Subject: Small laser engraver for home workshops

Hello,

We make control boards and motion parts for hobby machines, and want a complete product of our own: a desktop diode laser engraver for people who mark coasters, tags and small plaques at home. We plan 10,000 a year at a factory cost of about €95, laser included.

The field must be at least 160 x 160 mm, with work up to 20 mm thick. Customers also want to mark the end of a board 250 mm wide and of any length. Engraving moves should reach 75 mm/s, and a second pass should land within 0.2 mm of the first. We need at least 4 W of blue light at the work, in rooms up to 30 °C.

It has to stand within 480 x 360 mm and 170 mm high, leads apart, and weigh under 2 kg so that it can be lifted off the table with one hand. Users must set the laser's height, or take it off, without tools. Dealers will offer other laser modules of up to 0.35 kg.

It runs from our 24 V, 48 W adapter, which has a 5.5 x 2.1 mm barrel plug. It also takes a type B USB lead and our hand controller's RJ45 plug. The beam must go off if the machine is tipped or loses its computer. We supply goggles, but want stray light screened near the beam; classification will be to IEC 60825-1.

We assemble boards and mould plastics ourselves. Suppliers nearby do castings, presswork, turning, milling, extrusion, sheet cutting, rubber and springs.

Please send a proposed design.

Regards,
Product manager

**Design reasoning**

## What the head and the long board ask

The heaviest case is a 0.35 kg module at the far end of its travel. With about 0.14 kg for its carriage, that is 0.49 kg. Engraving forces are nil, so the loads are weight and acceleration. I take 2 m/s², which stops the head from 75 mm/s in 1.4 mm.

The board 250 mm wide and of any length decides the layout. The work must lie still and enter from an open side.

## One rail and an arm

A moving bed loses at once: it would have to shuttle a board of any length, with most of its weight hanging past the bed. A bridge on two rails would be stiffer. But a second 20 x 40 rail weighs 0.25 kg (308 mm² x 305 mm x 2.7 g/cm³). That lifts an estimated 1.75 kg to 2.00 kg before its wheels and plates, and adds cost.

I choose one rail, 305 mm long, on two upright end plates, with a 345 mm arm reaching out to the right. The feet leave 303 mm between the end plates. There is no bed; the work lies on the table.

## Keeping it from tipping

The outer feet stand 139.5 mm right of the rail's middle, and the head reaches 272 mm. It tips with 0.49 x 132.5 = 65 kg·mm. Both motors therefore ride on the cross carriage, 54 mm left of the rail's middle. At 0.18 kg each they hold back 0.36 x 193.5 = 70 kg·mm, before the rail and end plates count. A motor at the arm's tip would raise the tipping side to about 97 and leave only 35 from the other motor.

## Profiles that are also tracks

Ground guides would cost more than this load deserves. Both beams are 6063 V-slot extrusions, sawn and tapped or drilled, and acetal wheels run in their slots. Four wheels grip the 40 mm wide rail from its sides; three hold the 20 x 20 arm. Each wheel has two 625 bearings. One side of each set stands on steel eccentrics that move the axle 0.6 mm either way to take out play.

The arm's second moment is about 7,000 mm⁴. From its outer screw to the head is 244 mm, so it sags 4.8 x 244³ / (3 x 70,000 x 7,000) = 0.05 mm. The acrylic carriage plates will give more than the arm does.

The overhang puts about 1.3 N·m on the rail. Across its 40 mm width that is 33 N, or 16 N for each wheel.

## Flat plates instead of tools

End plates, carriage plates, head plate, idler tab and stop block are all 5 mm acrylic, cut by laser. Moulded or cast plates would each need a large tool; folded steel of 1 mm would weigh more and need a coating. The cost aim favours one sheet thickness and one process for all of them. In return every plate must stay flat, so spacers and bolts make the depth. The two carriage plates stand 24 mm apart on the four wheel bolts.

## Belts and motors

A screw of 8 mm lead would have to turn at 560 rpm for 75 mm/s. A 20-tooth GT2 pulley moves 40 mm a turn and needs 113 rpm, and the belt hides in the profile's slots. I use the same NEMA 17 motor on both axes, with 0.23 N·m holding torque: 0.23 / 0.00637 = 36 N at the belt.

- **Y** moves about 1.3 kg and needs 2.6 N plus rolling friction. Its open belt is clamped in the rail's left slot and loops round the pulley behind two wheels.
- **X** moves 0.49 kg and needs 1.0 N plus friction. Its belt runs along both sides of the arm and round two flanged bearings at the tip. Both ends lie in a moulded ABS grip on the head, seven teeth each.

That is ample, so the motors run at 0.49 A instead of 0.8 A. This still gives 36 x 0.49 / 0.8 = 22 N, and keeps them cooler beside acrylic and nylon.

Hard stops leave 190.5 mm on Y and 196 mm on X, of which the controller uses 180 x 180. A small switch on each axis gives the home position.

## Height set by one thumb screw

A slotted plate would need two knobs, and both would have to come out before the module does. A black aluminium dovetail on the head carries a slide on the module, and one thumb screw presses on the dovetail's land. That pulls the opposite flank tight and wedges the slide against the face. At 0.2 N·m the screw gives about 330 N, or 80 MPa under its 2.3 mm tip, which the aluminium bears. The module rises 41 mm with its slide fully engaged, then lifts off. Two collared screws below catch it if the thumb screw is slack.

Both dovetail parts are sawn from extrusions, which gives the 45° flanks without milling.

## Getting heat out of the diode

The diode is a 5 W, 445 nm part in a 9 mm can. At 4.5 V and 2.86 A it takes 12.9 W; I count on 4.4 W of light and 8.5 W of heat. It is pressed into a turned brass holder, which is bedded in a 40 mm cube of finned aluminium extrusion under a 40 mm fan. I estimate 2.3 K/W, so the case runs 20 K above the room. A thermistor on the holder stops the diode at 53 °C.

The lens sits in a threaded brass barrel that sets the focus 30 mm below its nose. An orange polycarbonate shield surrounds the beam at the front and sides. At 10,000 a year its mould is justified, and moulding is in house.

## Boards and leads

The main board stands 10 mm behind the front plate, so its sockets and buttons come straight through. It carries both motor drivers, a tilt sensor and the laser's supply switch. A driver board on the module regulates the diode's current.

The small buttons only reach the controller, which may be what has failed. A latching red stop button therefore sits on the front plate, 64 mm left of the rail's middle, where the module never passes. Its own break contact, rated 3 A at 30 V, carries the adapter's 2 A from the barrel socket to the board's fuse, so one press cuts laser and motors together.

A 12 mm loom is tied to the front plate and arches to the carriage. The 4.5 mm laser lead rises through an anchor plate on the arm, where a moulded grommet takes its pull, then loops under the arm to the module. Earth leads go to the rail, the arm and the module. The module's lead pushes onto a 2.8 mm tab under a cover screw; a terminal under the screw itself would need a key each time the module comes off.

## Building and servicing it

The carriage is built on its four bolts and slid onto the rail. The eccentrics are set and the arm squared through holes in the lower plate. The Y belt and stop block follow, then the end plates on a flat table.

The head rolls onto the open end of the arm before the idler is fitted. The X belt goes into its grip, the dovetail closes over it, and the idler tab tightens it. The module comes last. For service it comes off with the thumb screw, one plug and its earth lead, which pulls off its tab.

## Check against the brief

- **Field, 160 x 160 mm:** met, 180 x 180.
- **Work 20 mm thick:** met; the module rises 41 mm, and the lowest lead over the work hangs about 38 mm above the table.
- **Board 250 mm wide:** met, 303 mm between feet.
- **75 mm/s:** met; the drives are set for 83 mm/s.
- **Repeat within 0.2 mm:** to be tested. The axes run open loop, so a lost step goes unnoticed.
- **4 W at the work:** to be tested after lens losses. The lens must pass 4 / 4.4 = 91% of the light; if it passes less, it must be exchanged for one that gathers more.
- **30 °C room:** to be tested. The estimate is 50 °C at the diode, only 3 K below cut-off. It holds for the open shield; a closed one holds back the fan's air, so the test must be made with that one. Above 23 / 8.5 = 2.7 K/W the diode cuts out, and the heat sink or fan must grow.
- **Size:** met, 420 x 346 mm over the stop button, and 147 mm high with the module raised for 20 mm work. The button stands out 23 mm beyond the screw heads, where the limit leaves 38 mm.
- **Under 2 kg:** met. I estimate 1.75 kg with module and shield.
- **Tool-free height:** met.
- **Tool-free removal:** met. Thumb screw, plug and earth lead all come off by hand, and only the earth tab stays under its screw.
- **0.35 kg modules:** tipping is met; sag through the acrylic plates is to be tested.
- **24 V, 48 W:** to be tested. The module is allowed 19 W, which leaves 29 W for motors and logic.
- **Plugs:** met, all three on the front.
- **Beam off on tilt or lost computer:** to be tested with the firmware. A hung controller could leave the beam on, so a watchdog must reset it, which opens the laser's supply switch; none is shown yet. The stop button works without the firmware; whether a quick press latches before the 1.75 kg machine slides on its rubber feet is to be tested too.
- **Stray light and IEC 60825-1:** screening missed. As drawn it is class 4, since its open beam of about 4 W exceeds the 0.5 W of class 3B. Class 4 asks, among other things, for a key switch, a remote interlock connector and an emission warning, which the model lacks so far. The class with a closed shield is to be tested; if it is still 3B or 4, these must be added. The shield is open behind and ends about 14 mm above the work, so goggles stay necessary. Before release, it must be closed behind and reach down close to the work; the gap that the fan's air, smoke and uneven work need has to be tried out. The model doesn't have this change yet: it still shows the open shield.
- **€95:** not costed. Suppliers' prices, our own mouldings and boards, and assembly time must be added up before release. Laser-cut sheet, slots used as tracks, the same motor on both axes and a single rail keep the cost down.
- **10,000 a year:** to be tested in a first batch. The belt grip and shield need moulds of their own.

design.py (build123d, millimetres) builds the pieces and their assembly, and ends with product, the parts list, where each made piece names the folder of its shop programs. Its other words: bodies: what moves as one, the first standing still; joins: how the copies of a body hold; joints: a tree, each at 0 in the pose drawn; stops: copies that meet at the end of a range; couples: gears, screws, belts and cables; followers: pushed along until they touch; cables: drawn only; order: each copy with the way it comes from, and how far; show: about six seconds of the product at work; yearly: how many are made in a year; spec: the ratings, loads, sizes and flows of such a product; drives: what moves each axis; tools: tool points with their payload. Part 1 of 3:

FILE: design.py
"""Cantilever diode laser engraver: a rail on two acrylic end plates, a cross carriage with the arm, a head and its laser module."""

import math

from build123d import *


# Where the carriages stand
CARRIAGE_Y, HEAD_X, SINK_TOP = -45, 240, 82

# Sheet and clearance holes
PLATE, GUARD_T, COVER_T, BOARD_T = 5, 3, 2, 1.6
HOLE_M3, HOLE_M5, DRILLED_M3 = 3.6, 5.3, 3.4
CSK_D, CSK_CONE, CSK_RIM = 6.8, 6.3, 5.5  # the countersink, and the ISO 7046 M3 head that lies sunk in it
CSK_SUNK = (CSK_D - CSK_CONE) / 2
NUT_M3_T = 2.4

# 20 series V-slot profile
CELL, CORE_D, PROFILE_R = 20, 4.2, 1.2
SLOT_V, SLOT_OPEN, SLOT_LIP, SLOT_W, SLOT_SIDE, SLOT_DEEP = 9.2, 6.2, 1.8, 11, 3.45, 5.9
RAIL_L, RAIL_Z, RAIL_TAP = 305, 63, 14
ARM_FROM, ARM_TO = -38, 307
NUT_W, NUT_L, NUT_T, NUT_NECK = 5.8, 10, 2.6, 1.3

# End plates, from the rail's centre
END_LEFT, END_RIGHT, END_TOP, END_BOTTOM, END_R = -94.5, 150, 15, -62, 3.5
END_KNEE, END_TIP = 46, -23
END_HOLES, END_HOLE_D = [(-82.5, -50.5), (138.5, -50.5)], 5
FEET_X, FOOT_L, FOOT_H, FOOT_WALL, FOOT_PAD, RELIEF = (-83.5, 26.5, 139.5), 17, 4.5, 1, 21, 1
LOOM_D, LOOM_X, LOOM_TIES, TIE_W, TIE_T = 12, -87.5, (5, -9), 2.5, 1

# Main board; places from its centre
MAIN_L, MAIN_W, MAIN_AT, MAIN_GAP, GUARD_GAP = 110, 36, (-16, -34), 10, 5
MAIN_HOLES = [(u, v) for u in (-23.5, 26.5) for v in (-14.5, 14.5)]
JACK_AT, USB_AT, PORT_AT, BUTTONS_AT = (-37.5, 0), (-8.5, 0), (25, 0), [(43.5, 6.2), (43.5, -6.2)]
JACK_CUT, USB_CUT, PORT_CUT, BUTTON_HOLE = (12, 10), (13, 14), (18, 13.5), 5.5
JACK_LUGS, JACK_LUG_D, USB_LUGS, USB_LUG_D = (2.5, -2.5), 2, (-6, 6), 2.3
PORT_PEGS, PORT_PEG_D = [(-5.715, -3.9), (5.715, -3.9)], 3.2  # an RJ45 socket's two pegs
LOOM_SOCKET_U, EXTRA_U, EXTRA_V = -49.5, 53.5, (-7, 7)
STOP_SOCKET_AT = (-33, 11)

# Stop button; its place from the rail's centre
STOP_AT, STOP_D, STOP_HEAD_D, STOP_OUT, STOP_DEEP, STOP_THREAD = (-64, 0), 16, 30, 27, 30, 14

# Stop block, belt clamps and earth stud in the rail's left slot
BLOCK_Y, BLOCK_L, BLOCK_SCREW_Y, BLOCK_SLIT_Y, BLOCK_SLIT = -136.5, 17, -139, -132.3, (3.6, 7)
TOE_Y, TOE_H = -118, 5.5  # the block's toe, below the rail, meets the lower plate
BELT_CLAMPS_Y, EARTH_Y, STUD_L = (-126.5, 149.4), -149, 12

# V-wheels on 625 bearings
TYRE_D, TYRE_W, TYRE_FLAT, TYRE_RIB_D, TYRE_PRESS = 24, 10.2, 5.2, 13.5, 0.08
BEARING_D, BEARING_W, WHEEL_SHIM = 16, 5, 1
WHEEL_OFF = 10 - 0.05  # axle from the profile's face, less the preload that the eccentrics give
LOW_SPACER, HIGH_SPACER, WASHER_T = 6, 7, 1
ECC_AF, ECC_OFF, ECC_BOSS_D, ECC_BOSS_L, ECC_LAND_D, ECC_LAND_L, ECC_BORE, ECC_HOLE = 10, 0.6, 8, 2.5, 7.8, 0.5, 5.1, 8.25
WHEEL_HALF = BEARING_W + WHEEL_SHIM / 2

# Cross carriage, from the rail's centre
DECK_LEFT, DECK_RIGHT, DECK_HALF, DECK_WAIST, DECK_TAIL, DECK_STEP, DECK_R = -75, 40, 39, 35.5, 28.5, -54.5, 2.5
WHEEL_X, WHEEL_Y = CELL + WHEEL_OFF, 29
LOWER_Z = -WHEEL_HALF - LOW_SPACER - PLATE
UPPER_Z = WHEEL_HALF + HIGH_SPACER
ARM_Z = UPPER_Z + PLATE + CELL / 2
ARM_SCREWS_X, KEY_WAY = (-28, 28), 6.5  # a driver reaches these screws from below, to set the arm square to the rail
BAY_X, BAY_HALF = 31, 8.5
PULLEY_HOLE, DECK_TIE = 20, (-68, 23)
LEAD_AT, LEAD_D, LEAD_NOTCH = (29.5, 14), 4.5, 6.5
SLEEVE_D, COLLAR_D, COLLAR_H = 5.5, 6.5, 5
FLANGE_L, FLANGE_T = 11, 3  # of the lead's grommet, under the anchor plate
ANCHOR_X, ANCHOR_Y, ANCHOR_SCREWS_X, ANCHOR_TIE = (0, 19.5, 37.5), (-10, 6, 20), (4, 15.5), (20.5, 35.5, LEAD_AT[1] + (COLLAR_D + TIE_W) / 2)

# NEMA 17 steppers, GT2 pulleys and belts
MOTOR_X, MOTOR_SIDE, MOTOR_L, MOTOR_PITCH, MOTOR_PILOT, MOTOR_SPACER = -54, 42.3, 29, 31, 22, 22
MOTOR_FRONT, MOTOR_REAR, SHAFT_D, SHAFT_L, SHAFT_FLAT = 7, 10, 5, 24, 2
MOTOR_HOLES = [(x * MOTOR_PITCH / 2, y * MOTOR_PITCH / 2) for x in (-1, 1) for y in (-1, 1)]
PITCH, TEETH, BELT_W, BELT_BACK, BELT_LAND, BELT_TIP = 2, 20, 6, 0.38, 0.27, 1
PULLEY_D, PULLEY_HUB, PULLEY_FACE, PULLEY_MID = 16, 8, 7, 11.5
PITCH_R = PITCH * TEETH / (2 * math.pi)

# Idler on two MF105 bearings, and its tab
IDLER_X, IDLER_D, IDLER_W, IDLER_SHIM = 315, 10, 4, 0.3
TAB_FROM, TAB_SCREWS_X, TAB_SLIDE, LUG_X, LUG_OUT = 285, (290, 303), 2, (291, 298), 3.5

# Switch boards; places from their centres
CARRIAGE_BOARD, CARRIAGE_BOARD_X, CARRIAGE_HOLES = (19, 31), 30.5, [(-6, -10), (-6, 10)]
X_SWITCH_AT, LEAD_SOCKET_AT, BRANCH_SOCKET_AT = (5, -12.5), (3, 11.5), (5, 0)
Y_BOARD, Y_BOARD_Y, Y_HOLES, Y_SWITCH_AT, Y_SOCKET_AT = (28, 21), 30, [(-CELL / 2, -2), (CELL / 2, -2)], (0, 6.5), (0, -6.5)
SWITCH_L, SWITCH_W, SWITCH_TRAVEL, POST_L = 7, 6, 3.5, 8

# Head, from the arm's centre
HEAD_HALF, HEAD_TOP, HEAD_BOTTOM, HEAD_EAR, HEAD_LEG, HEAD_R = 34.5, 28.5, -35.5, -8.5, -36, 3
HEAD_WHEEL_X, HEAD_WHEEL_Z, BELT_SLOT_X, BELT_SLOT_W, BELT_SLOT_TOP = 25, CELL / 2 + WHEEL_OFF, 19, 3.5, 5
DOVE_W, DOVE_T, DOVE_BASE, DOVE_FACE, DOVE_LAND, DOVE_ANGLE, DOVE_GAP = 39, 6, 1.5, 30, 2.6, 45, 2.5
DOVE_TOP, DOVE_BOTTOM, DOVE_HOLE, DOVE_HOLE_Z = 29.5, -35, 13.5, -19
DOVE_TAPS, DOVE_TAP = [(-11.7, -3.5), (11.7, -3.5)], 6  # in both ends; clear of the dovetail's neck
DOVE_SCREWS = [(x, z) for x in (-8, 8) for z in (20.5, -26)]
DOVE_Y = LOWER_Z - DOVE_GAP  # its back
INSERT_D, INSERT_L = 4, 4
GRIP_TEETH, GRIP_ROOT, GRIP_GROOVE, GRIP_FENCE = 7, 1.1, (1.3, 0.75), 1.3  # teeth of each belt end; the grooves take a GT2 belt
GRIP_PEGS_X, GRIP_PEG = (-10, 10), HOLE_M3 - 0.2

# Laser module, from the middle of the heat sink's top
MODULE_Y, SINK, SINK_L, SINK_R, SINK_WALL, FAN_PITCH, FAN_T, SINK_TAP = -48.5, 40, 40, 3.5, 3.2, 32, 20, 9
SINK_GROOVE, SINK_GROOVE_PITCH, T_SLOT = (1.8, 1.8), 3.6, (3.4, 1.3, 5.9, 2.4)
SINK_BORE, SINK_LEAD_IN, SINK_RING, SINK_WEB, SINK_POST, SINK_NOTCH = 16, 0.4, 21, 8.5, 6.5, (6, 2.5)
FIN_T, FIN_PITCH, FIN_TIPS = 1.1, 3, (15.5, 18, 17.5, 18, 15.5)  # five fins along each diagonal
SLIDE_L, SLIDE_TOP, SLIDE_LOCK_PITCH = 21, -3, 7
SLIDE_PLAY, SLIDE_SIDE_GAP, SLIDE_TIP, SLIDE_RELIEF, SLIDE_TAP = 0.25, 0.75, 0.3, (3.5, 0.5), 6  # the flank meets long before the land
SLIDE_SCREWS_Z, HOLDER_SCREW_Z = (-8.5, -18.5), -31
HOLDER_D, HOLDER_L, HOLDER_RIM_D, HOLDER_RIM, HOLDER_THROAT, HOLDER_TAP = 15.95, 25, 18, 1, 7, 10
HOLDER_SEAT = 15.5  # puts the emitter 8.3 behind the 7 mm lens, and so the focus 30 below the nose
DIODE_D, DIODE_FLANGE, DIODE_PILOT, RETAINER_THREAD, RETAINER_L, RETAINER_NOSE, RETAINER_TAP = 9, 1.5, 1.25, 10, 7, 1.6, 7.2
LENS_THREAD, LENS_PITCH, LENS_D, LENS_EDGE, LENS_T, LENS_SEAT, BARREL_L, BEAM_D = 9, 0.5, 7, 1.5, 3, 3, 8, 6.4
NOSE_D, NOSE_L, NOSE_GAP, RELIEF_W, RELIEF_DEEP = 14, 10, 0.5, 2, 0.4
DIODE_BORE, LENS_BORE = DIODE_D - 0.03, LENS_D + 0.1
BEAD, BEAD_Y = (4, 2, 1.6), 6.2  # the thermistor on the holder
BOARD_SPACER, COVER_GAP, COVER_R, COVER_NOTCH, DRIVER_CORNER = 7, 12, 4, (7, 16), 2.5
DRIVER_SOCKET_AT = (-16.5, 0)
FAN_SOCKET_X, DIODE_SOCKET_X, BEAD_SOCKET_X, MOUTHS_Y = -8, 1.7, 9.7, 14.5  # under the driver board
FAN_HOLES = [(x * FAN_PITCH / 2, y * FAN_PITCH / 2) for x in (-1, 1) for y in (-1, 1)]
DRIVER_Z = FAN_T + BOARD_SPACER
COVER_Z = DRIVER_Z + BOARD_T + COVER_GAP
SHIELD_H, SHIELD_FRONT, SHIELD_BACK, SHIELD_REAR_Y, SHIELD_PEAK, SHIELD_LEAN = 70, 51, 60, 15, 10, 3.5
SHIELD_WALL, SHIELD_R, SHIELD_DRAFT, SHIELD_BOLT, SHIELD_BOLT_Z = 2, 4, 1, 63.5, -4.5
THUMB_L, FORK_T = 25, 0.5
BLADE_W, BLADE_L, BLADE_FROM, BLADE_UP, RECEPTACLE_END = 2.8, 7, 3.2, 1, 17.3  # the module's earth tab, from its screw

# Connector housings: length, width, height
PH2, PH4, PH6, XH3, PHB16 = (5.9, 4.5, 6), (9.9, 4.5, 6), (13.9, 4.5, 6), (9.9, 5.8, 7), (19, 7.5, 8.5)
PH2_SMT, PICO2, SH2 = (7.9, 5.5, 6), (7.95, 2, 7.6), (4, 2.9, 4.25)  # JST PH, Molex Pico-Lock 2.0 and JST SH, surface mount
SOCKET_WALL, SOCKET_FLOOR, PLUG_OUT, PLUG_GRIP = 0.6, 1.5, 2.2, 0.04

ON_FLOOR = (Align.CENTER, Align.CENTER, Align.MIN)
HANGING = (Align.CENTER, Align.CENTER, Align.MAX)


def shifted(places, by):
    return [(x + by[0], y + by[1]) for x, y in places]


# ---------------------------------------------------------------- profiles


def profile_section(cells):
    """V-slot section of one or two 20 mm cells."""
    face, half = CELL / 2, SLOT_W / 2
    floor = half - (SLOT_DEEP - SLOT_SIDE)
    side = [(SLOT_V / 2 + 1, face + 1), (SLOT_OPEN / 2, face - (SLOT_V - SLOT_OPEN) / 2), (SLOT_OPEN / 2, face - SLOT_LIP), (half, face - SLOT_LIP),
            (half, face - SLOT_SIDE), (floor, face - SLOT_DEEP), (0.3, face - SLOT_DEEP)]
    slot = [*[(-x, y) for x, y in side], (0, face - SLOT_DEEP - 0.25), *side[::-1]]
    centres = [(k - (cells - 1) / 2) * CELL for k in range(cells)]
    with BuildSketch() as section:
        RectangleRounded(cells * CELL, CELL, PROFILE_R)
        for x, turn in [(x, turn) for x in centres for turn in (0, 180)] + [(centres[0], 90), (centres[-1], -90)]:
            with Locations(Location((x, 0), turn)):
                Polygon(*slot, align=None, mode=Mode.SUBTRACT)
        with Locations(*[(x, 0) for x in centres]):
            Circle(CORE_D / 2, mode=Mode.SUBTRACT)
        if cells == 2:  # the closed middle chamber
            right = [(2.7, SLOT_LIP - face), (2.7, -floor - SLOT_DEEP + 2.7), (SLOT_DEEP, -floor), (SLOT_DEEP, floor), (2.7, floor + SLOT_DEEP - 2.7), (2.7, face - SLOT_LIP)]
            Polygon(*right, *[(-x, -y) for x, y in right], align=None, mode=Mode.SUBTRACT)
    return section.sketch


def make_rail():
    with BuildPart() as rail:
        extrude(profile_section(2), RAIL_L / 2, both=True)
        for end in (Plane.XY, -Plane.XY):
            with Locations(end.offset(RAIL_L / 2)), GridLocations(CELL, 0, 2, 1):
                Cylinder(2.5, RAIL_TAP, align=HANGING, mode=Mode.SUBTRACT)  # M5
    return rail.part


def make_arm():
    with BuildPart() as arm:
        extrude(Plane.YZ.offset(ARM_FROM) * profile_section(1), ARM_TO - ARM_FROM, dir=(1, 0, 0))
        with Locations(*[(x, 0) for x in TAB_SCREWS_X]):
            Cylinder(1.5, CELL, mode=Mode.SUBTRACT)  # M3 through the core
    return arm.part


# ---------------------------------------------------------------- acrylic plates


def end_plate_outline():
    low, high = END_BOTTOM, END_BOTTOM + RELIEF
    edge = []
    for a, b in zip(FEET_X, FEET_X[1:]):  # the lower edge is relieved between the feet
        a, b = a + FOOT_PAD / 2, b - FOOT_PAD / 2
        edge += [(a, low), (a + 2, high), (b - 2, high), (b, low)]
    with BuildSketch() as outline:
        Polygon((END_LEFT, low), *edge, (END_RIGHT, low), (END_RIGHT, END_TIP), (END_KNEE, END_TOP), (END_LEFT, END_TOP), align=None)
        fillet([v for v in outline.vertices() if v.X < END_LEFT + 1 or v.X > END_RIGHT - 1 or v.Y > END_TOP - 1], END_R)
        with GridLocations(CELL, 0, 2, 1):
            Circle(HOLE_M5 / 2, mode=Mode.SUBTRACT)
        with Locations(*END_HOLES):
            Circle(END_HOLE_D / 2, mode=Mode.SUBTRACT)
    return outline.sketch


def make_rear_plate():
    with BuildPart() as plate:
        extrude(end_plate_outline(), PLATE)
    return plate.part


def make_front_plate():
    with BuildPart() as plate:
        with BuildSketch():
            add(end_plate_outline())
            for at, size in ((JACK_AT, JACK_CUT), (USB_AT, USB_CUT), (PORT_AT, PORT_CUT)):
                with Locations(*shifted([at], MAIN_AT)):
                    RectangleRounded(*size, 0.5, mode=Mode.SUBTRACT)
            with Locations(*shifted(BUTTONS_AT, MAIN_AT)):
                Circle(BUTTON_HOLE / 2, mode=Mode.SUBTRACT)
            with Locations(STOP_AT):
                Circle((STOP_D + 0.3) / 2, mode=Mode.SUBTRACT)
            with Locations(*shifted(MAIN_HOLES, MAIN_AT), *[(LOOM_X + (LOOM_D + TIE_T) / 2, z) for z in LOOM_TIES]):
                Circle(HOLE_M3 / 2, mode=Mode.SUBTRACT)
            with Locations(*[(END_LEFT, z) for z in LOOM_TIES]):  # notches for the loom's ties
                Rectangle(2 * (LOOM_X - LOOM_D / 2 - END_LEFT), HOLE_M3, mode=Mode.SUBTRACT)
        extrude(amount=PLATE)
    return plate.part


def make_board_guard():
    with BuildPart() as guard:
        with BuildSketch():
            RectangleRounded(MAIN_L, MAIN_W, 1)
            with Locations(*MAIN_HOLES):
                Circle(HOLE_M3 / 2, mode=Mode.SUBTRACT)
        extrude(amount=GUARD_T)
    return guard.part


def make_stop_block():
    with BuildPart() as block:
        with BuildSketch() as outline:
            half, side, toe = BLOCK_L / 2, CELL / 2, TOE_Y - BLOCK_Y
            Polygon((-half, -side), (half, -side), (half, side), (toe, side), (toe, side + TOE_H), (TOE_H - half, side + TOE_H), (-half, side), align=None)
            fillet([v for v in outline.vertices() if v.X > toe - 1], 1)
            fillet([v for v in outline.vertices() if v.X < toe - 2], 2)
            with Locations((BLOCK_SCREW_Y - BLOCK_Y, 0)):
                Circle(HOLE_M5 / 2, mode=Mode.SUBTRACT)
            with Locations((BLOCK_SLIT_Y - BLOCK_Y, 0)):  # the belt's tail comes out here
                RectangleRounded(*BLOCK_SLIT, 0.4, mode=Mode.SUBTRACT)
        extrude(amount=PLATE)
    return block.part


def deck_outline(bay):
    """What the two carriage plates share; the lower one has a bay in its right edge."""
    ear, slope = CELL + 0.5, DECK_HALF - DECK_WAIST
    half = [(DECK_LEFT, DECK_TAIL), (DECK_STEP, DECK_TAIL), (DECK_STEP + DECK_HALF - DECK_TAIL, DECK_HALF), (-ear - slope, DECK_HALF), (-ear, DECK_WAIST),
            (ear, DECK_WAIST), (ear + slope, DECK_HALF), (DECK_RIGHT, DECK_HALF)]
    if bay:
        half += [(DECK_RIGHT, BAY_HALF + DECK_RIGHT - BAY_X), (BAY_X, BAY_HALF)]
    with BuildSketch() as outline:
        Polygon(*[(x, -y) for x, y in half], *half[::-1], align=None)
        fillet(outline.vertices(), DECK_R)
        with Locations(*shifted(MOTOR_HOLES, (MOTOR_X, 0))):
            Circle(HOLE_M3 / 2, mode=Mode.SUBTRACT)
        with Locations((-WHEEL_X, -WHEEL_Y), (-WHEEL_X, WHEEL_Y)):
            Circle(HOLE_M5 / 2, mode=Mode.SUBTRACT)
    return outline.sketch


def make_upper_plate():
    with BuildPart() as plate:
        with BuildSketch():
            add(deck_outline(bay=False))
            with Locations((MOTOR_X, 0)):
                Circle(PULLEY_HOLE / 2, mode=Mode.SUBTRACT)
            with Locations((WHEEL_X, -WHEEL_Y), (WHEEL_X, WHEEL_Y)):  # these bolts follow the eccentrics
                SlotCenterToCenter(2 * ECC_OFF, HOLE_M5, mode=Mode.SUBTRACT)
            with Locations(*[(x, 0) for x in ARM_SCREWS_X]):
                Circle(HOLE_M5 / 2, mode=Mode.SUBTRACT)
            with Locations((DECK_RIGHT, LEAD_AT[1])):  # the laser lead rises here
                SlotCenterToCenter(2 * (DECK_RIGHT - LEAD_AT[0]), LEAD_NOTCH, mode=Mode.SUBTRACT)
            with Locations(DECK_TIE):  # for the loom's tie
                Circle(HOLE_M3 / 2, mode=Mode.SUBTRACT)
        extrude(amount=PLATE)
    return plate.part


def make_lower_plate():
    with BuildPart() as plate:
        with BuildSketch():
            add(deck_outline(bay=True))
            with Locations((-CELL - PLATE / 2, -DECK_WAIST)):  # a land for the stop block's toe, under the rail
                RectangleRounded(PLATE + 3 * DECK_R, 2 * (DECK_HALF - DECK_WAIST), DECK_R)
            with Locations((ARM_SCREWS_X[0], 0)):
                Circle(KEY_WAY / 2, mode=Mode.SUBTRACT)
            with Locations((DECK_RIGHT, 0)):
                SlotCenterToCenter(2 * (DECK_RIGHT - ARM_SCREWS_X[1]), KEY_WAY, mode=Mode.SUBTRACT)
            with Locations((MOTOR_X, 0)):
                Circle(MOTOR_PILOT / 2 + 0.2, mode=Mode.SUBTRACT)
            with Locations((WHEEL_X, -WHEEL_Y - ECC_OFF), (WHEEL_X, WHEEL_Y - ECC_OFF)):
                Circle(ECC_HOLE / 2, mode=Mode.SUBTRACT)
            with Locations(*shifted(CARRIAGE_HOLES, (CARRIAGE_BOARD_X, 0))):
                Circle(HOLE_M3 / 2, mode=Mode.SUBTRACT)
            with Locations(*shifted(Y_HOLES, (0, Y_BOARD_Y))):  # these screws' heads run in the rail's lower slots
                Circle(HOLE_M3 / 2, mode=Mode.SUBTRACT)
        extrude(amount=PLATE)
    return plate.part


def make_anchor_plate():
    (left, step, right), (front, waist, rear), (tie_from, tie_to, tie_y) = ANCHOR_X, ANCHOR_Y, ANCHOR_TIE
    with BuildPart() as plate:
        with BuildSketch() as outline:
            Polygon((left, front), (step, front), (step, waist), (right, waist), (right, rear), (left, rear), align=None)
            fillet(outline.vertices(), DECK_R)
            with Locations(*[(x, 0) for x in ANCHOR_SCREWS_X]):
                Circle(HOLE_M3 / 2, mode=Mode.SUBTRACT)
            with Locations((LEAD_AT[0], rear)):  # slot for the waist of the lead's grommet
                SlotCenterToCenter(2 * (rear - LEAD_AT[1]), SLEEVE_D, rotation=90, mode=Mode.SUBTRACT)
            with Locations((tie_from, tie_y - TIE_W)):  # notches for the tie that shuts it; it is only snug, since the grommet takes the pull
                Rectangle(HOLE_M3, rear, align=(Align.MAX, Align.MIN), mode=Mode.SUBTRACT)
            with Locations((tie_to, tie_y - TIE_W)):
                Rectangle(HOLE_M3, rear, align=(Align.MIN, Align.MIN), mode=Mode.SUBTRACT)
        extrude(amount=PLATE)
    return plate.part


def make_idler_tab():
    with BuildPart() as tab:
        with BuildSketch() as outline:
            with Locations((TAB_FROM - IDLER_X, 0)):
                Rectangle(IDLER_X - TAB_FROM, CELL, align=(Align.MIN, Align.CENTER))
            with Locations((LUG_X[0] - IDLER_X, -CELL / 2)):  # the lug that stops the head
                Rectangle(LUG_X[1] - LUG_X[0], LUG_OUT, align=(Align.MIN, Align.MAX))
            fillet([v for v in outline.vertices() if v.X < -1], 0.8)
            Circle(CELL / 2)
            Circle(HOLE_M5 / 2, mode=Mode.SUBTRACT)
            with Locations(*[(x - IDLER_X, 0) for x in TAB_SCREWS_X]):  # slots to tighten the belt
                SlotCenterToCenter(TAB_SLIDE, HOLE_M3, mode=Mode.SUBTRACT)
        extrude(amount=PLATE)
    return tab.part


def make_head_plate():
    inner, outer = BELT_SLOT_X, BELT_SLOT_X + BELT_SLOT_W
    with BuildPart() as plate:
        with BuildSketch() as outline:
            Polygon((HEAD_LEG, HEAD_BOTTOM), (-outer, HEAD_BOTTOM), (-outer, BELT_SLOT_TOP), (-inner, BELT_SLOT_TOP), (-inner, HEAD_BOTTOM), (inner, HEAD_BOTTOM),
                    (inner, BELT_SLOT_TOP), (outer, BELT_SLOT_TOP), (outer, HEAD_EAR), (HEAD_HALF, HEAD_EAR), (HEAD_HALF, HEAD_TOP), (-HEAD_HALF, HEAD_TOP),
                    (-HEAD_HALF, HEAD_EAR + 1), (HEAD_LEG, HEAD_EAR - 0.5), align=None)
            fillet([v for v in outline.vertices() if abs(v.Y - BELT_SLOT_TOP) < 0.1], 1.5)
            fillet([v for v in outline.vertices() if min(abs(v.Y - z) for z in (HEAD_TOP, HEAD_BOTTOM, HEAD_EAR)) < 0.1], HEAD_R)
            with Locations((-HEAD_WHEEL_X, HEAD_WHEEL_Z), (HEAD_WHEEL_X, HEAD_WHEEL_Z)):
                Circle(HOLE_M5 / 2, mode=Mode.SUBTRACT)
            with Locations((-ECC_OFF, -HEAD_WHEEL_Z)):
                Circle(ECC_HOLE / 2, mode=Mode.SUBTRACT)
            with Locations(*DOVE_SCREWS):  # inserts, which leave the rear face free for a spanner on the eccentric
                Circle(INSERT_D / 2, mode=Mode.SUBTRACT)
            with Locations(*[(x, 0) for x in GRIP_PEGS_X]):
                Circle(HOLE_M3 / 2, mode=Mode.SUBTRACT)
        extrude(amount=PLATE)
    return plate.part


def make_top_cover():
    with BuildPart() as cover:
        with BuildSketch():
            RectangleRounded(SINK, SINK, COVER_R)
            with Locations((-SINK / 2, 0)):  # the plug goes in here
                RectangleRounded(2 * COVER_NOTCH[0], COVER_NOTCH[1], 1.5, mode=Mode.SUBTRACT)
            with Locations(*FAN_HOLES):
                Circle(HOLE_M3 / 2, mode=Mode.SUBTRACT)
        extrude(amount=COVER_T)
    return cover.part


# ---------------------------------------------------------------- boards


def bare_board(size, holes, corner=1):
    with BuildPart() as board:
        with BuildSketch():
            chamfer(Rectangle(*size).vertices(), corner)
            with Locations(*holes):
                Circle(1.6, mode=Mode.SUBTRACT)
        extrude(amount=BOARD_T)
    return board.part


def make_main_board():
    with BuildPart() as board:
        add(bare_board((MAIN_L, MAIN_W), MAIN_HOLES))
        with Locations(*shifted([(u, 0) for u in JACK_LUGS], JACK_AT)):
            Hole(JACK_LUG_D / 2)
        with Locations(*shifted([(0, v) for v in USB_LUGS], USB_AT)):
            Hole(USB_LUG_D / 2)
        with Locations(*shifted(PORT_PEGS, PORT_AT)):
            Hole(PORT_PEG_D / 2)
    return board.part


def make_carriage_board():
    with BuildPart() as board:
        add(bare_board(CARRIAGE_BOARD, CARRIAGE_HOLES))
        with Locations((ARM_SCREWS_X[1] - CARRIAGE_BOARD_X, 0)):
            Hole(KEY_WAY / 2)
    return board.part


def make_y_switch_board():
    return bare_board(Y_BOARD, Y_HOLES)


def make_driver_board():
    return bare_board((SINK, SINK), FAN_HOLES, DRIVER_CORNER)


# ---------------------------------------------------------------- turned and moulded pieces


def turned(outline):
    """A piece revolved about z from (radius, height) corners."""
    with BuildPart() as piece:
        with BuildSketch(Plane.XZ):
            Polygon(*outline, align=None)
        revolve(axis=Axis.Z)
    return piece.part


def make_tyre():
    rim, side, seat = TYRE_D / 2, TYRE_W / 2, (BEARING_D - TYRE_PRESS) / 2
    half = [(rim, TYRE_FLAT / 2), (rim - side + TYRE_FLAT / 2, side), (seat + 0.3, side), (seat, side - 0.3), (seat, WHEEL_SHIM / 2), (TYRE_RIB_D / 2, WHEEL_SHIM / 2)]
    return turned(half + [(r, -z) for r, z in half[::-1]])


def make_eccentric():
    with BuildPart() as eccentric:
        with BuildSketch():
            RegularPolygon(ECC_AF / 2, 6, major_radius=False)
        extrude(amount=LOW_SPACER - ECC_LAND_L)
        Cylinder(ECC_LAND_D / 2, LOW_SPACER, align=ON_FLOOR)  # bears on the inner ring only
        Cylinder(ECC_BOSS_D / 2, ECC_BOSS_L, align=HANGING)
        chamfer(eccentric.edges().group_by(Axis.Z)[0], 0.3)
        with Locations((ECC_OFF, 0)):
            Hole(ECC_BORE / 2)
    return eccentric.part


def make_diode_holder():
    """Its rim stops on the heat sink. The lens barrel screws in from below; the diode is pressed onto its seat from above, and a threaded ring secures it."""
    outer, seat, thread, core = HOLDER_D / 2, DIODE_BORE / 2, RETAINER_THREAD / 2, (RETAINER_THREAD - LENS_PITCH) / 2
    return turned([(LENS_THREAD / 2, 0), (HOLDER_RIM_D / 2, 0), (HOLDER_RIM_D / 2, HOLDER_RIM), (outer, HOLDER_RIM), (outer, HOLDER_L - 0.5), (outer - 0.5, HOLDER_L),
                   (thread, HOLDER_L), (thread, HOLDER_L - RETAINER_TAP), (core, HOLDER_L - RETAINER_TAP), (core, HOLDER_SEAT + DIODE_FLANGE), (seat, HOLDER_SEAT + DIODE_PILOT),
                   (seat, HOLDER_SEAT), (HOLDER_THROAT / 2, HOLDER_SEAT), (HOLDER_THROAT / 2, HOLDER_TAP + 3), ((LENS_THREAD - LENS_PITCH) / 2, HOLDER_TAP + 3),
                   ((LENS_THREAD - LENS_PITCH) / 2, HOLDER_TAP), (LENS_THREAD / 2, HOLDER_TAP)])


def make_lens_barrel():
    nose, thread, seat = NOSE_D / 2, LENS_THREAD / 2, LENS_BORE / 2
    return turned([(BEAM_D / 2, -NOSE_L), (nose - 0.5, -NOSE_L), (nose, 0.5 - NOSE_L), (nose, 0), (thread - RELIEF_DEEP, 0), (thread - RELIEF_DEEP, RELIEF_W), (thread, RELIEF_W), (thread, BARREL_L - 0.4),
                   (thread - 0.4, BARREL_L), (seat, BARREL_L), (seat, BARREL_L - LENS_SEAT), (BEAM_D / 2, BARREL_L - LENS_SEAT)])


def foot_side():
    with BuildSketch(Plane.XZ) as side:
        with Locations((0, FOOT_H / 2)):
            RectangleRounded(FOOT_L, FOOT_H, 1.5)
    return side.sketch


def make_foot():
    with BuildPart() as foot:
        extrude(foot_side(), PLATE / 2 + FOOT_WALL, both=True)
        with Locations((0, 0, RAIL_Z + END_BOTTOM)):
            Box(FOOT_L, PLATE, FOOT_H, align=ON_FLOOR, mode=Mode.SUBTRACT)
    return foot.part


def make_belt_grip():
    """Both ends of the X belt lie in it tooth in tooth, and the dovetail plate's back keeps them there"""
    (groove_w, groove_deep), bed = GRIP_GROOVE, BELT_W + 0.2
    crest, grooves = GRIP_ROOT + groove_deep, 2 * GRIP_TEETH + 1
    with BuildPart() as grip:
        with BuildSketch(Plane.XZ) as side:
            Rectangle(2 * BELT_SLOT_X, GRIP_ROOT, align=(Align.CENTER, Align.MIN))
            fillet(side.vertices().group_by(Axis.Y)[-1], 1)  # the belt bends over these
            Rectangle((grooves + 1) * PITCH - groove_w, crest, align=(Align.CENTER, Align.MIN))
            with Locations((0, crest)), GridLocations(PITCH, 0, grooves, 1):
                SlotOverall(2 * groove_deep, groove_w, rotation=90, mode=Mode.SUBTRACT)
        extrude(amount=bed / 2, both=True)
        with GridLocations(0, bed + GRIP_FENCE, 1, 2):
            Box(2 * BELT_SLOT_X, GRIP_FENCE, DOVE_GAP - 0.2, align=ON_FLOOR)
        with Locations(*[(x, 0) for x in GRIP_PEGS_X]):
            Cylinder(GRIP_PEG / 2, 2.5, align=HANGING)
        chamfer(grip.edges().group_by(Axis.Z)[0], 0.3)
    return grip.part


def shield_taper(wall):
    """The drafted rectangle that bounds the shield: inside with wall 0, outside with its wall. It touches the heat sink at the top."""
    with BuildPart() as taper:
        for z in (0, SHIELD_H):
            grow = wall + (SHIELD_H - z) * math.tan(math.radians(SHIELD_DRAFT))
            with BuildSketch(Plane.XY.offset(z)):
                with Locations((0, SHIELD_R)):
                    RectangleRounded(SINK + 2 * grow, SINK + 2 * (grow + SHIELD_R), SHIELD_R - SHIELD_WALL + wall)
        loft()
    return taper.part


def shield_side():
    """The shield seen from its side."""
    front = -SINK / 2 + 1
    with BuildSketch(Plane.YZ) as side:
        Polygon((-SINK, 0), (SHIELD_REAR_Y + SHIELD_BACK * math.tan(math.radians(SHIELD_LEAN)), 0), (SHIELD_REAR_Y, SHIELD_BACK), (SHIELD_PEAK / 2, SHIELD_H), (-SHIELD_PEAK / 2, SHIELD_H), (front, SHIELD_FRONT), (-SINK, SHIELD_FRONT), align=None)
        fillet([v for v in side.vertices() if v.X > -SHIELD_PEAK], SHIELD_R)
    return side.sketch


def make_shield():
    with BuildPart() as shield:
        add(shield_taper(SHIELD_WALL))
        add(shield_taper(0), mode=Mode.SUBTRACT)
        extrude(shield_side(), SINK, both=True, mode=Mode.INTERSECT)
        with Locations(Plane.YZ.shift_origin((0, 0, SHIELD_BOLT))):
            Cylinder(DRILLED_M3 / 2, 2 * SINK, mode=Mode.SUBTRACT)
    return shield.part


# ---------------------------------------------------------------- extruded pieces of the head


def dovetail_section():
    neck = DOVE_FACE / 2 - (DOVE_T - DOVE_BASE - DOVE_LAND) / math.tan(math.radians(DOVE_ANGLE))
    half = [(DOVE_FACE / 2, -DOVE_T), (DOVE_FACE / 2, DOVE_LAND - DOVE_T), (neck, -DOVE_BASE), (DOVE_W / 2, -DOVE_BASE), (DOVE_W / 2, 0)]
    with BuildSketch() as section:
        Polygon(*half, *[(-x, y) for x, y in half[::-1]], align=None)
    return section.sketch


def make_dovetail_plate():
    with BuildPart() as plate:
        extrude(Plane.XY.offset(DOVE_BOTTOM) * dovetail_section(), DOVE_TOP - DOVE_BOTTOM, dir=(0, 0, 1))
        with Locations(Plane.XZ.offset(DOVE_T)):
            with Locations(*DOVE_SCREWS):
                CounterSinkHole(DRILLED_M3 / 2, CSK_D / 2, counter_sink_angle=90)
            with Locations((0, DOVE_HOLE_Z)):  # gives way to the lower wheel's bolt
                Hole(DOVE_HOLE / 2)
        with Locations(Plane.XY.offset(DOVE_TOP), Plane((0, 0, DOVE_BOTTOM), (-1, 0, 0), (0, 0, -1))), Locations(*DOVE_TAPS):  # M3, for stop screws
            Hole(1.5, DOVE_TAP)
            Hole(1.25, DOVE_TAP + 2)
    return plate.part


SLIDE_FLOOR = DOVE_Y - DOVE_T - MODULE_Y
SLIDE_LOCK_Y = SLIDE_FLOOR + DOVE_LAND / 2
SLIDE_LOCKS_Z = [SLIDE_TOP - SLIDE_L / 2 + k * SLIDE_LOCK_PITCH for k in (-1, 0, 1)]


def slide_section():
    """The thumb screw bears on the dovetail's right land; that draws the left flank tight, which wedges the floor onto the dovetail's face."""
    slope, land, wall = math.tan(math.radians(DOVE_ANGLE)), SLIDE_FLOOR + DOVE_LAND, DOVE_FACE / 2 + SLIDE_SIDE_GAP
    back = DOVE_Y - DOVE_BASE - SLIDE_PLAY - MODULE_Y
    tip = DOVE_FACE / 2 + SLIDE_PLAY - (back - SLIDE_TIP - land) / slope
    half = [(SINK / 2, SINK / 2), (SINK / 2, back), (tip, back), (tip, back - SLIDE_TIP), (wall, land - (SLIDE_SIDE_GAP - SLIDE_PLAY) * slope), (wall, SLIDE_FLOOR)]
    with BuildSketch() as section:
        Polygon(*half, *[(-x, y) for x, y in half[::-1]], align=None)
        with Locations((wall, SLIDE_FLOOR)):  # the drill and the tap run out here
            Rectangle(*SLIDE_RELIEF, align=Align.MAX, mode=Mode.SUBTRACT)
    return section.sketch


def make_module_slide():
    with BuildPart() as slide:
        extrude(Plane.XY.offset(SLIDE_TOP) * slide_section(), SLIDE_L, dir=(0, 0, -1))
        with Locations(*[Plane((0, SLIDE_FLOOR, z), z_dir=(0, 1, 0)) for z in SLIDE_SCREWS_Z]):
            CounterSinkHole(DRILLED_M3 / 2, CSK_D / 2, counter_sink_angle=90)
        with Locations(*[Plane((SINK / 2, SLIDE_LOCK_Y, z), z_dir=(1, 0, 0)) for z in SLIDE_LOCKS_Z]):
            Hole(1.5, SLIDE_TAP)  # M3, three heights for the thumb screw
    return slide.part


def heat_sink_section(bore):
    inside, (mouth, lip, pocket, deep) = SINK / 2 - SINK_WALL, T_SLOT
    with BuildSketch() as air:  # one of the four ways for the fan's air
        with Locations((SINK_WEB / 2, SINK_WEB / 2)):
            Rectangle(inside - SINK_WEB / 2, inside - SINK_WEB / 2, align=Align.MIN)
        Circle(SINK_RING / 2, mode=Mode.SUBTRACT)
        with Locations((FAN_PITCH / 2, FAN_PITCH / 2)):
            Circle(SINK_POST / 2, mode=Mode.SUBTRACT)
        for k, tip in enumerate(FIN_TIPS, -(len(FIN_TIPS) // 2)):
            with Locations(Rot(0, 0, 45) * Pos(0, k * FIN_PITCH)):
                SlotOverall(2 * tip, FIN_T, mode=Mode.SUBTRACT)
    with BuildSketch() as section:
        RectangleRounded(SINK, SINK, SINK_R)
        Circle(bore / 2, mode=Mode.SUBTRACT)
        left = mirror(air.sketch, Plane.YZ, mode=Mode.PRIVATE)
        with PolarLocations(0, 2):
            add([air.sketch, left], mode=Mode.SUBTRACT)
        with Locations((0, -SINK / 2)), GridLocations(SINK_GROOVE_PITCH, 0, 8, 1):
            Rectangle(SINK_GROOVE[0], 2 * SINK_GROOVE[1], mode=Mode.SUBTRACT)
        with PolarLocations(SINK / 2, 2):
            with Locations(*[(0, side * (1.8 + k * SINK_GROOVE_PITCH)) for side in (-1, 1) for k in (1, 2, 3)]):
                Rectangle(2 * SINK_GROOVE[1], SINK_GROOVE[0], mode=Mode.SUBTRACT)
            Rectangle(2 * lip, mouth, mode=Mode.SUBTRACT)  # T-slot for the head of an M3 hexagon bolt
            with Locations((-lip - deep / 2, 0)):
                Rectangle(deep, pocket, mode=Mode.SUBTRACT)
    return section.sketch


def make_heat_sink():
    with BuildPart() as sink:
        extrude(heat_sink_section(SINK_BORE), SINK_L, dir=(0, 0, -1))
        with Locations(-Plane.XY.offset(-SINK_L)):
            CounterSinkHole(SINK_BORE / 2, SINK_BORE / 2 + SINK_LEAD_IN, counter_sink_angle=90)
        with Locations(*FAN_HOLES):
            Hole(1.5, SINK_TAP)  # M3
            Hole(1.25, SINK_TAP + 2)
        with Locations(*[Plane((0, SINK / 2, z), z_dir=(0, 1, 0)) for z in (*SLIDE_SCREWS_Z, HOLDER_SCREW_Z)]):
            Hole(1.5, SINK / 2)  # M3
        Box(SINK_NOTCH[0], SINK, SINK_NOTCH[1], align=(Align.CENTER, Align.MIN, Align.MAX), mode=Mode.SUBTRACT)  # for the wires of diode and thermistor
    return sink.part


# ---------------------------------------------------------------- bought: motors, pulleys, belts, bearings

MOTOR_SOCKET = Plane((0, -MOTOR_SIDE / 2 + 1, MOTOR_REAR / 2 - MOTOR_L), (1, 0, 0), (0, -1, 0))


def motor_square(corner):
    with BuildSketch() as square:
        Rectangle(MOTOR_SIDE, MOTOR_SIDE)
        chamfer(square.vertices(), corner)
        fillet(square.vertices(), 2)
    return square.sketch


def make_motor_stator():
    with BuildPart() as stator:
        extrude(Plane.XY.offset(-MOTOR_FRONT) * motor_square(7), MOTOR_FRONT + MOTOR_REAR - MOTOR_L)
        with Locations(*MOTOR_HOLES):
            Hole(1.5)
    return stator.part


def make_motor_caps():
    with BuildPart() as caps:
        extrude(Plane.XY.offset(-MOTOR_L) * motor_square(4), MOTOR_REAR + 2)
        fillet(caps.edges().group_by(Axis.Z)[0], 1)
        extrude(motor_square(4), -MOTOR_FRONT - 2)
        with Locations(*MOTOR_HOLES):  # the case screws
            Cylinder(1.5, MOTOR_L, align=HANGING)
        add(make_motor_stator(), mode=Mode.SUBTRACT)
        Cylinder(MOTOR_PILOT / 2, 2, align=ON_FLOOR)
        with Locations((0, 0, 2)):
            Hole(SHAFT_D / 2 + 0.05, MOTOR_FRONT + 1)
        with Locations(*MOTOR_HOLES):
            Hole(1.5, 4.5)
        with Locations(*[(x, y, -MOTOR_L) for x, y in MOTOR_HOLES]):  # the case screws lie in these
            Cylinder(2.9, 2, align=ON_FLOOR, mode=Mode.SUBTRACT)
        with Locations(MOTOR_SOCKET):  # six-way PH socket
            Box(16, MOTOR_REAR - 1, PH6[2], align=ON_FLOOR)
        add(MOTOR_SOCKET * socket_room(PH6), mode=Mode.SUBTRACT)
    return caps.part


def make_motor_shaft():
    with BuildPart() as shaft:
        with Locations((0, 0, 1.2 - MOTOR_FRONT)):
            Cylinder(SHAFT_D / 2, SHAFT_L + MOTOR_FRONT - 1.2, align=ON_FLOOR)
        chamfer(shaft.edges().group_by(Axis.Z)[-1], 0.3)
        with Locations((SHAFT_FLAT, 0, 4)):
            Box(2, SHAFT_D, SHAFT_L, align=(Align.MIN, Align.CENTER, Align.MIN), mode=Mode.SUBTRACT)
    return shaft.part


PULLEY_SCREWS = [Plane((SHAFT_FLAT, 0, PULLEY_HUB / 2), z_dir=(1, 0, 0)), Plane((0, SHAFT_D / 2, PULLEY_HUB / 2), z_dir=(0, 1, 0))]


def make_pulley():
    with BuildPart() as pulley:
        with BuildSketch(Plane.XY.offset(PULLEY_HUB)):
            Circle(PITCH_R - 0.254)
            with PolarLocations(PITCH_R - 0.254, TEETH):
                SlotOverall(1.52, 1.25, mode=Mode.SUBTRACT)
        extrude(amount=PULLEY_FACE)
        Cylinder(PULLEY_D / 2, PULLEY_HUB, align=ON_FLOOR)
        with Locations((0, 0, PULLEY_HUB + PULLEY_FACE)):
            Cylinder(PULLEY_D / 2, 1, align=ON_FLOOR)
        Hole(SHAFT_D / 2)
        with Locations(*[plane.offset(-1) for plane in PULLEY_SCREWS]):
            Cylinder(1.5, PULLEY_D, align=ON_FLOOR, mode=Mode.SUBTRACT)
    return pulley.part

def toothed_belt(line, start, tooth_at=0):
    """A GT2 belt along its pitch line from the start, teeth to the left; one tooth stands at the given length along it."""
    def through(kind, a, b, c):
        return Edge.make_line(a, c) if kind == GeomType.LINE else Edge.make_three_point_arc(a, b, c)

    def beside(curve, t, out):
        return curve @ t + (curve % t).rotate(Axis.Z, 90) * out

    loose, path, at = list(line.edges()), [], Vector(start)
    while loose:  # head to tail
        edge, end = min(((e, t) for e in loose for t in (0, 1)), key=lambda pair: round((pair[0] @ pair[1] - at).length, 3))
        loose.remove(edge)
        path.append(through(edge.geom_type, edge @ end, edge @ 0.5, edge @ (1 - end)))
        at = path[-1] @ 1
    closed, length = (at - Vector(start)).length < 0.01, sum(edge.length for edge in path)

    def along(distance, out):
        for edge in path:
            if distance <= edge.length + 1e-6:
                return beside(edge, distance / edge.length, out)
            distance -= edge.length

    back = [through(edge.geom_type, *(beside(edge, t, -BELT_BACK) for t in (0, 0.5, 1))) for edge in path]
    pitch = length / round(length / PITCH) if closed else PITCH
    tooth = ((-0.6, BELT_LAND), (-0.3, BELT_TIP), (0.3, BELT_TIP), (0.6, BELT_LAND))
    middles = [tooth_at % pitch + k * pitch for k in range(round(length / pitch))]
    teeth = [along((s + u) % length, out) for s in middles if closed or 0.8 < s < length - 0.8 for u, out in tooth]
    if closed:
        side = Face(Wire(back), [Wire.make_polygon(teeth)])
    else:
        side = Face(Wire(back + Wire.make_polygon([back[0] @ 0, along(0, BELT_LAND), *teeth, along(length, BELT_LAND), back[-1] @ 1], close=False).edges()))
    with BuildPart() as belt:
        extrude(side, BELT_W / 2, both=True)
    return belt.part


def polar(centre, radius, degrees):
    return centre[0] + radius * math.cos(math.radians(degrees)), centre[1] + radius * math.sin(math.radians(degrees))


def make_x_belt():
    """Drawn as a whole round, since the place of its ends travels with the head"""
    pulley, idler, radius = (MOTOR_X, 0), (IDLER_X, 0), IDLER_D / 2 + BELT_TIP
    lean = 90 - math.degrees(math.asin((PITCH_R - radius) / (IDLER_X - MOTOR_X)))
    with BuildLine() as line:
        first = CenterArc(pulley, PITCH_R, lean, 360 - 2 * lean)
        Line(first @ 1, polar(idler, radius, -lean))
        second = CenterArc(idler, radius, -lean, 2 * lean)
        Line(second @ 1, first @ 0)
    return toothed_belt(line, first @ 0, first.length / 2)


def make_x_belt_end():
    """It leaves the arm's slot, passes the head plate and lies in the belt grip"""
    run, slot = DOVE_Y + BELT_BACK, BELT_SLOT_X + BELT_SLOT_W
    with BuildLine() as line:
        FilletPolyline((PITCH / 2, run), (BELT_SLOT_X + 0.5, run), (slot - 0.5, LOWER_Z + PLATE + 0.6), (slot + 15, -PITCH_R - BELT_BACK - BELT_TIP), radius=2)
    return toothed_belt(line, (PITCH / 2, run), PITCH / 2)


def make_y_belt():
    """The length that lies in the rail's left slot, from the rear clamp to the tail."""
    run, floor = -WHEEL_X + TYRE_D / 2 + BELT_BACK + 0.02, -CELL + SLOT_DEEP - BELT_TIP
    front, rear = BELT_CLAMPS_Y
    tail = BLOCK_SLIT_Y + 0.4
    with BuildLine() as line:
        FilletPolyline((floor, RAIL_L / 2 - 0.2), (floor, rear - 4), (run, rear - 14), (run, front + 14), (floor, front + 4), (floor, tail), (-26, tail), (-32, tail + 1.3), (-37, tail + 3.3), radius=1.2)
    return toothed_belt(line, (floor, RAIL_L / 2 - 0.2))


def make_y_belt_loop():
    """The stretch of the same belt that the left wheels lift round the pulley: a piece of its own, since it travels with the carriage"""
    pulley, radius, lift = (MOTOR_X, 0), TYRE_D / 2 + BELT_BACK + 0.02, 27
    reach = -WHEEL_X - MOTOR_X
    wrap = math.degrees(math.atan2(reach, WHEEL_Y) + math.asin((radius + PITCH_R) / math.hypot(reach, WHEEL_Y)))
    with BuildLine() as line:
        rear = CenterArc((-WHEEL_X, WHEEL_Y), radius, -lift, lift - wrap)
        Line(rear @ 1, polar(pulley, PITCH_R, 180 - wrap))
        turn = CenterArc(pulley, PITCH_R, 180 - wrap, 2 * wrap)
        Line(turn @ 1, polar((-WHEEL_X, -WHEEL_Y), radius, wrap))
        CenterArc((-WHEEL_X, -WHEEL_Y), radius, wrap, lift - wrap)
    return toothed_belt(line, rear @ 0, sum(edge.length for edge in line.edges()) / 2)


def ring(bore, outside, length):
    """Washers, shims, spacers and inner rings."""
    with BuildPart() as piece:
        Cylinder(outside / 2, length, align=ON_FLOOR)
        Hole(bore / 2)
    return piece.part


def make_bearing_outer_ring():
    outer, shield = BEARING_D / 2, 6.8
    half = [(outer, 0.3), (outer - 0.3, 0), (shield, 0), (shield, 0.3), (4.27, 0.3)]
    return turned([(r, BEARING_W - z) for r, z in half] + half[::-1])


def make_idler_outer_ring():
    outer, flange = IDLER_D / 2, 5.8
    return turned([(3.55, 0.2), (4.4, 0.2), (4.4, 0), (outer, 0), (outer, IDLER_W - 0.8), (flange, IDLER_W - 0.8), (flange, IDLER_W), (4.9, IDLER_W), (4.9, IDLER_W - 0.2), (3.55, IDLER_W - 0.2)])


# ---------------------------------------------------------------- bought: fasteners


def cross_recess(d, top):
    with BuildPart() as recess:
        with Locations((0, 0, top)):
            Cone(0.12 * d, 0.52 * d, 0.55 * d, align=HANGING)
            with Locations(*[(x * 0.61 * d, y * 0.61 * d) for x in (-1, 1) for y in (-1, 1)]):
                Box(d, d, 2 * d, mode=Mode.SUBTRACT)
    return recess.part


def shank(d, length):
    with BuildPart() as pin:
        Cylinder(d / 2, length, align=HANGING)
        chamfer(pin.edges().group_by(Axis.Z)[0], 0.12 * d)
    return pin.part


def key_socket(across, top, deep):
    with BuildPart() as socket:
        with BuildSketch(Plane.XY.offset(top)):
            RegularPolygon(across / 2, 6, major_radius=False)
        extrude(amount=-deep)
    return socket.part


def make_pan_screw(d, length):
    across, high = {3: (5.6, 2.4), 5: (9.5, 3.7)}[d]
    with BuildPart() as screw:
        Cylinder(across / 2, high, align=ON_FLOOR)
        fillet(screw.edges().group_by(Axis.Z)[-1], 0.55 * high)
        add(shank(d, length))
        add(cross_recess(d, high), mode=Mode.SUBTRACT)
    return screw.part


def make_button_screw(d, length):
    across, high, key = {3: (5.7, 1.65, 2), 5: (9.5, 2.75, 3)}[d]
    with BuildPart() as screw:
        with BuildSketch(Plane.XZ):
            with BuildLine():
                rim = Polyline((0.2 * across, high), (0, high), (0, 0), (across / 2, 0), (across / 2, 0.15 * high))
                RadiusArc(rim @ 1, rim @ 0, -0.55 * across)
            make_face()
        revolve(axis=Axis.Z)
        add(shank(d, length))
        add(key_socket(key, high, 0.7 * high), mode=Mode.SUBTRACT)
    return screw.part


def make_stop_screw():
    with BuildPart() as screw:
        add(make_button_screw(3, 5))
        Cylinder(3.45, 0.6, align=ON_FLOOR)
        add(key_socket(2, 1.65, 1.15), mode=Mode.SUBTRACT)
    return screw.part


def make_countersunk_screw(length):
    with BuildPart() as screw:
        add(turned([(0, 0), (CSK_RIM / 2, 0), (CSK_RIM / 2, (CSK_RIM - CSK_CONE) / 2), (1.5, 1.5 - CSK_CONE / 2), (0, 1.5 - CSK_CONE / 2)]))
        add(shank(3, length))
        add(cross_recess(3, 0), mode=Mode.SUBTRACT)
    return screw.part


def make_set_screw(d, length):
    with BuildPart() as screw:
        add(shank(d, length))
        add(key_socket(d / 2, 0, min(2, length / 2)), mode=Mode.SUBTRACT)
    return screw.part


def hexagon(across, high):
    """A nut's or head's hexagon with its corners turned off."""
    corner = across / math.sqrt(3)
    with BuildPart() as body:
        add(key_socket(across, high, high))
        add(turned([(0, 0), (across / 2 - 0.05, 0), (corner + 0.05, 0.1 * across * 0.65), (corner + 0.05, high - 0.1 * across * 0.65), (across / 2 - 0.05, high), (0, high)]), mode=Mode.INTERSECT)
    return body.part


def make_nut(d, collar=0):
    across, high = {3: (5.5, NUT_M3_T), 5: (8, 4.7), STOP_D: (19, 3)}[d]
    with BuildPart() as nut:
        add(hexagon(across, high))
        if collar:  # holds the nylon insert
            with Locations((0, 0, high)):
                Cone(3.75, 3.2, collar, align=ON_FLOOR)
        Hole(d / 2)
    return nut.part


def make_cap_nut():
    with BuildPart() as nut:
        Cylinder(3.8, 10, align=ON_FLOOR)
        fillet(nut.edges().group_by(Axis.Z)[-1], 3.7)
        add(hexagon(8, 4))
        Cylinder(2.5, 6, align=ON_FLOOR, mode=Mode.SUBTRACT)
    return nut.part


def make_shield_bolt():
    with BuildPart() as bolt:
        add(hexagon(5.5, 2))
        add(shank(3, 10))
    return bolt.part


def knurl(d, ribs):
    with BuildSketch() as rim:
        Polygon(*[polar((0, 0), d / 2 - 0.3 * (k % 2), 180 * k / ribs) for k in range(2 * ribs)], align=None)
    return rim.sketch


def make_shield_nut():
    with BuildPart() as nut:
        extrude(knurl(10, 30), 4.5)
        add(turned([(0, 0), (3, 0), (3, 6), (3.8, 6.5), (3.8, 7.5), (0, 7.5)]))
        Hole(1.5)
    return nut.part


def make_thumb_screw():
    with BuildPart() as screw:
        extrude(knurl(9, 28), 5.5)
        add(shank(3, THUMB_L))
    return screw.part


def make_insert():
    with BuildPart() as insert:
        Cylinder(INSERT_D / 2, INSERT_L, align=HANGING)
        Hole(1.5)
    return insert.part


def make_slot_nut(d):
    """Its shoulders bear under the slot's lips at z = 0; the slot runs along x."""
    half = [(NUT_L / 2 - 1, -NUT_T), (NUT_L / 2, 1 - NUT_T), (NUT_L / 2, 0), (NUT_W / 2, 0), (NUT_W / 2, NUT_NECK)]
    with BuildPart() as nut:
        with BuildSketch(Plane.YZ):
            Polygon(*half, *[(-y, z) for y, z in half[::-1]], align=None)
        extrude(amount=NUT_W / 2, both=True)
        Hole(d / 2)
    return nut.part


def cable_tie(inside, head):
    """A tie drawn tight round the given outline, with its head at the given place."""
    with BuildPart() as tie:
        with BuildSketch():
            add(offset(inside, TIE_T, mode=Mode.PRIVATE))
        extrude(amount=TIE_W / 2, both=True)
        with Locations(head):
            Box(3.6, 4.4, 4.4, align=(Align.MIN, Align.CENTER, Align.CENTER))
        extrude(inside, TIE_W, both=True, mode=Mode.SUBTRACT)
    return tie.part


def make_loom_tie():
    with BuildSketch() as inside:
        Circle(LOOM_D / 2)
        Rectangle(LOOM_D, LOOM_D / 2 + PLATE, align=(Align.CENTER, Align.MAX))
    return cable_tie(inside.sketch, Location((0, 0), 35) * Pos(LOOM_D / 2, 0))


def make_deck_tie():
    web = DECK_TAIL - DECK_TIE[1] - TIE_T / 2
    with BuildSketch() as inside:
        Circle(LOOM_D / 2)
        Polygon((0, -LOOM_D / 2), (0, LOOM_D / 2), (-LOOM_D / 2, PLATE / 2), (-LOOM_D / 2 - web, PLATE / 2), (-LOOM_D / 2 - web, -PLATE / 2), (-LOOM_D / 2, -PLATE / 2), align=None)
    return cable_tie(inside.sketch, Location((0, 0), -90) * Pos(LOOM_D / 2, 0))


def make_anchor_tie():
    span = ANCHOR_TIE[1] - ANCHOR_TIE[0]
    with BuildSketch() as inside:
        Rectangle(span, PLATE)
    return cable_tie(inside.sketch, Pos(span / 2 + 2.2, 0) * Pos(-1.5, 0))


def make_lead_grommet():
    """Moulded onto the laser lead; its waist stands on z = 0, as high as the anchor plate is thick."""
    with BuildPart() as grommet:
        with BuildSketch():
            RectangleRounded(FLANGE_L, COLLAR_D, 1)
        extrude(amount=-FLANGE_T)
        Cylinder(SLEEVE_D / 2, PLATE, align=ON_FLOOR)
        with Locations((0, 0, PLATE)):
            Cylinder(COLLAR_D / 2, COLLAR_H, align=ON_FLOOR)
        fillet(grommet.edges().group_by(Axis.Z)[-1], 0.6)
        Hole(LEAD_D / 2)
    return grommet.part


# ---------------------------------------------------------------- bought: electrics and optics


def socket_room(size, grip=0):
    """The keyed room that a plug fills; the plug is larger by its grip."""
    length, width, high = size
    with BuildPart() as room:
        with BuildSketch(Plane.XY.offset(SOCKET_FLOOR)):
            Rectangle(length - 2 * SOCKET_WALL + grip, width - 2 * SOCKET_WALL + grip)
            Rectangle(length / 3, width / 2, align=(Align.CENTER, Align.MIN))
        extrude(amount=high - SOCKET_FLOOR)
    return room.part


def make_socket(size):
    with BuildPart() as socket:
        Box(*size, align=ON_FLOOR)
        add(socket_room(size), mode=Mode.SUBTRACT)
    return socket.part


def make_plug(size):
    length, width, high = size
    with BuildPart() as plug:
        add(socket_room(size, PLUG_GRIP))
        with Locations((0, 0, high)):
            Box(length - 0.2, width - 0.6, PLUG_OUT, align=ON_FLOOR)
    return plug.part


def make_dc_jack():
    with BuildPart() as jack:
        Box(10.5, 9, 14.5, align=ON_FLOOR)
        with Locations((0, 0, 14.5)):
            Hole(3.1, 10)  # for a 5.5 x 2.1 barrel plug
        Cylinder(1, 13, align=ON_FLOOR)
    return jack.part


def make_usb_socket():
    with BuildPart() as socket:
        Box(11, 12, 16, align=ON_FLOOR)
        with BuildSketch(Plane.XY.offset(16)) as mouth:  # USB type B
            Rectangle(7.8, 8.45)
            chamfer(mouth.vertices().group_by(Axis.X)[-1], 1.3)
            Rectangle(3.2, 5.6, mode=Mode.SUBTRACT)
        extrude(amount=-9, mode=Mode.SUBTRACT)
    return socket.part


def make_controller_port():
    with BuildPart() as port:
        Box(16.6, 12.6, 16, align=ON_FLOOR)
        with BuildSketch(Plane.XY.offset(16)):  # RJ45
            with Locations((0, 1.3)):
                Rectangle(11.9, 6.9)
            with Locations((0, -3)):
                Rectangle(6.2, 3.4)
        extrude(amount=-12, mode=Mode.SUBTRACT)
        with Locations(*PORT_PEGS):
            Cylinder(PORT_PEG_D / 2 - 0.1, 3, align=HANGING)
    return port.part


def make_button():
    with BuildPart() as button:
        Box(6.2, 6.2, 4, align=ON_FLOOR)
        Cone(1.9, 1.6, 16, align=ON_FLOOR)
    return button.part


def make_stop_button():
    """Its bezel lies on the front plate at z = 0; the contact is in the threaded body."""
    body, head = STOP_D / 2, STOP_HEAD_D / 2
    return turned([(0, -STOP_DEEP), (body - 0.6, -STOP_DEEP), (body - 0.6, -STOP_THREAD), (body, -STOP_THREAD), (body, 0), (body + 2, 0), (body + 2, 3), (body, 3),
                   (body, STOP_OUT - 14), (head, STOP_OUT - 11), (head, STOP_OUT - 3), (head - 3, STOP_OUT), (0, STOP_OUT)])


def make_switch_body():
    with BuildPart() as body:
        Box(SWITCH_L, SWITCH_W, SWITCH_W, align=ON_FLOOR)
        with Locations(Plane((SWITCH_L / 2, 0, SWITCH_W / 2), z_dir=(1, 0, 0))):
            Hole(0.95, SWITCH_L - 0.5)
    return body.part


def make_switch_plunger():
    with BuildPart() as plunger:
        with Locations(Plane((SWITCH_L / 2 + 0.2 + SWITCH_TRAVEL, 0, SWITCH_W / 2), z_dir=(1, 0, 0))):
            Cylinder(0.9, SWITCH_L - 0.4, align=HANGING)
    return plunger.part
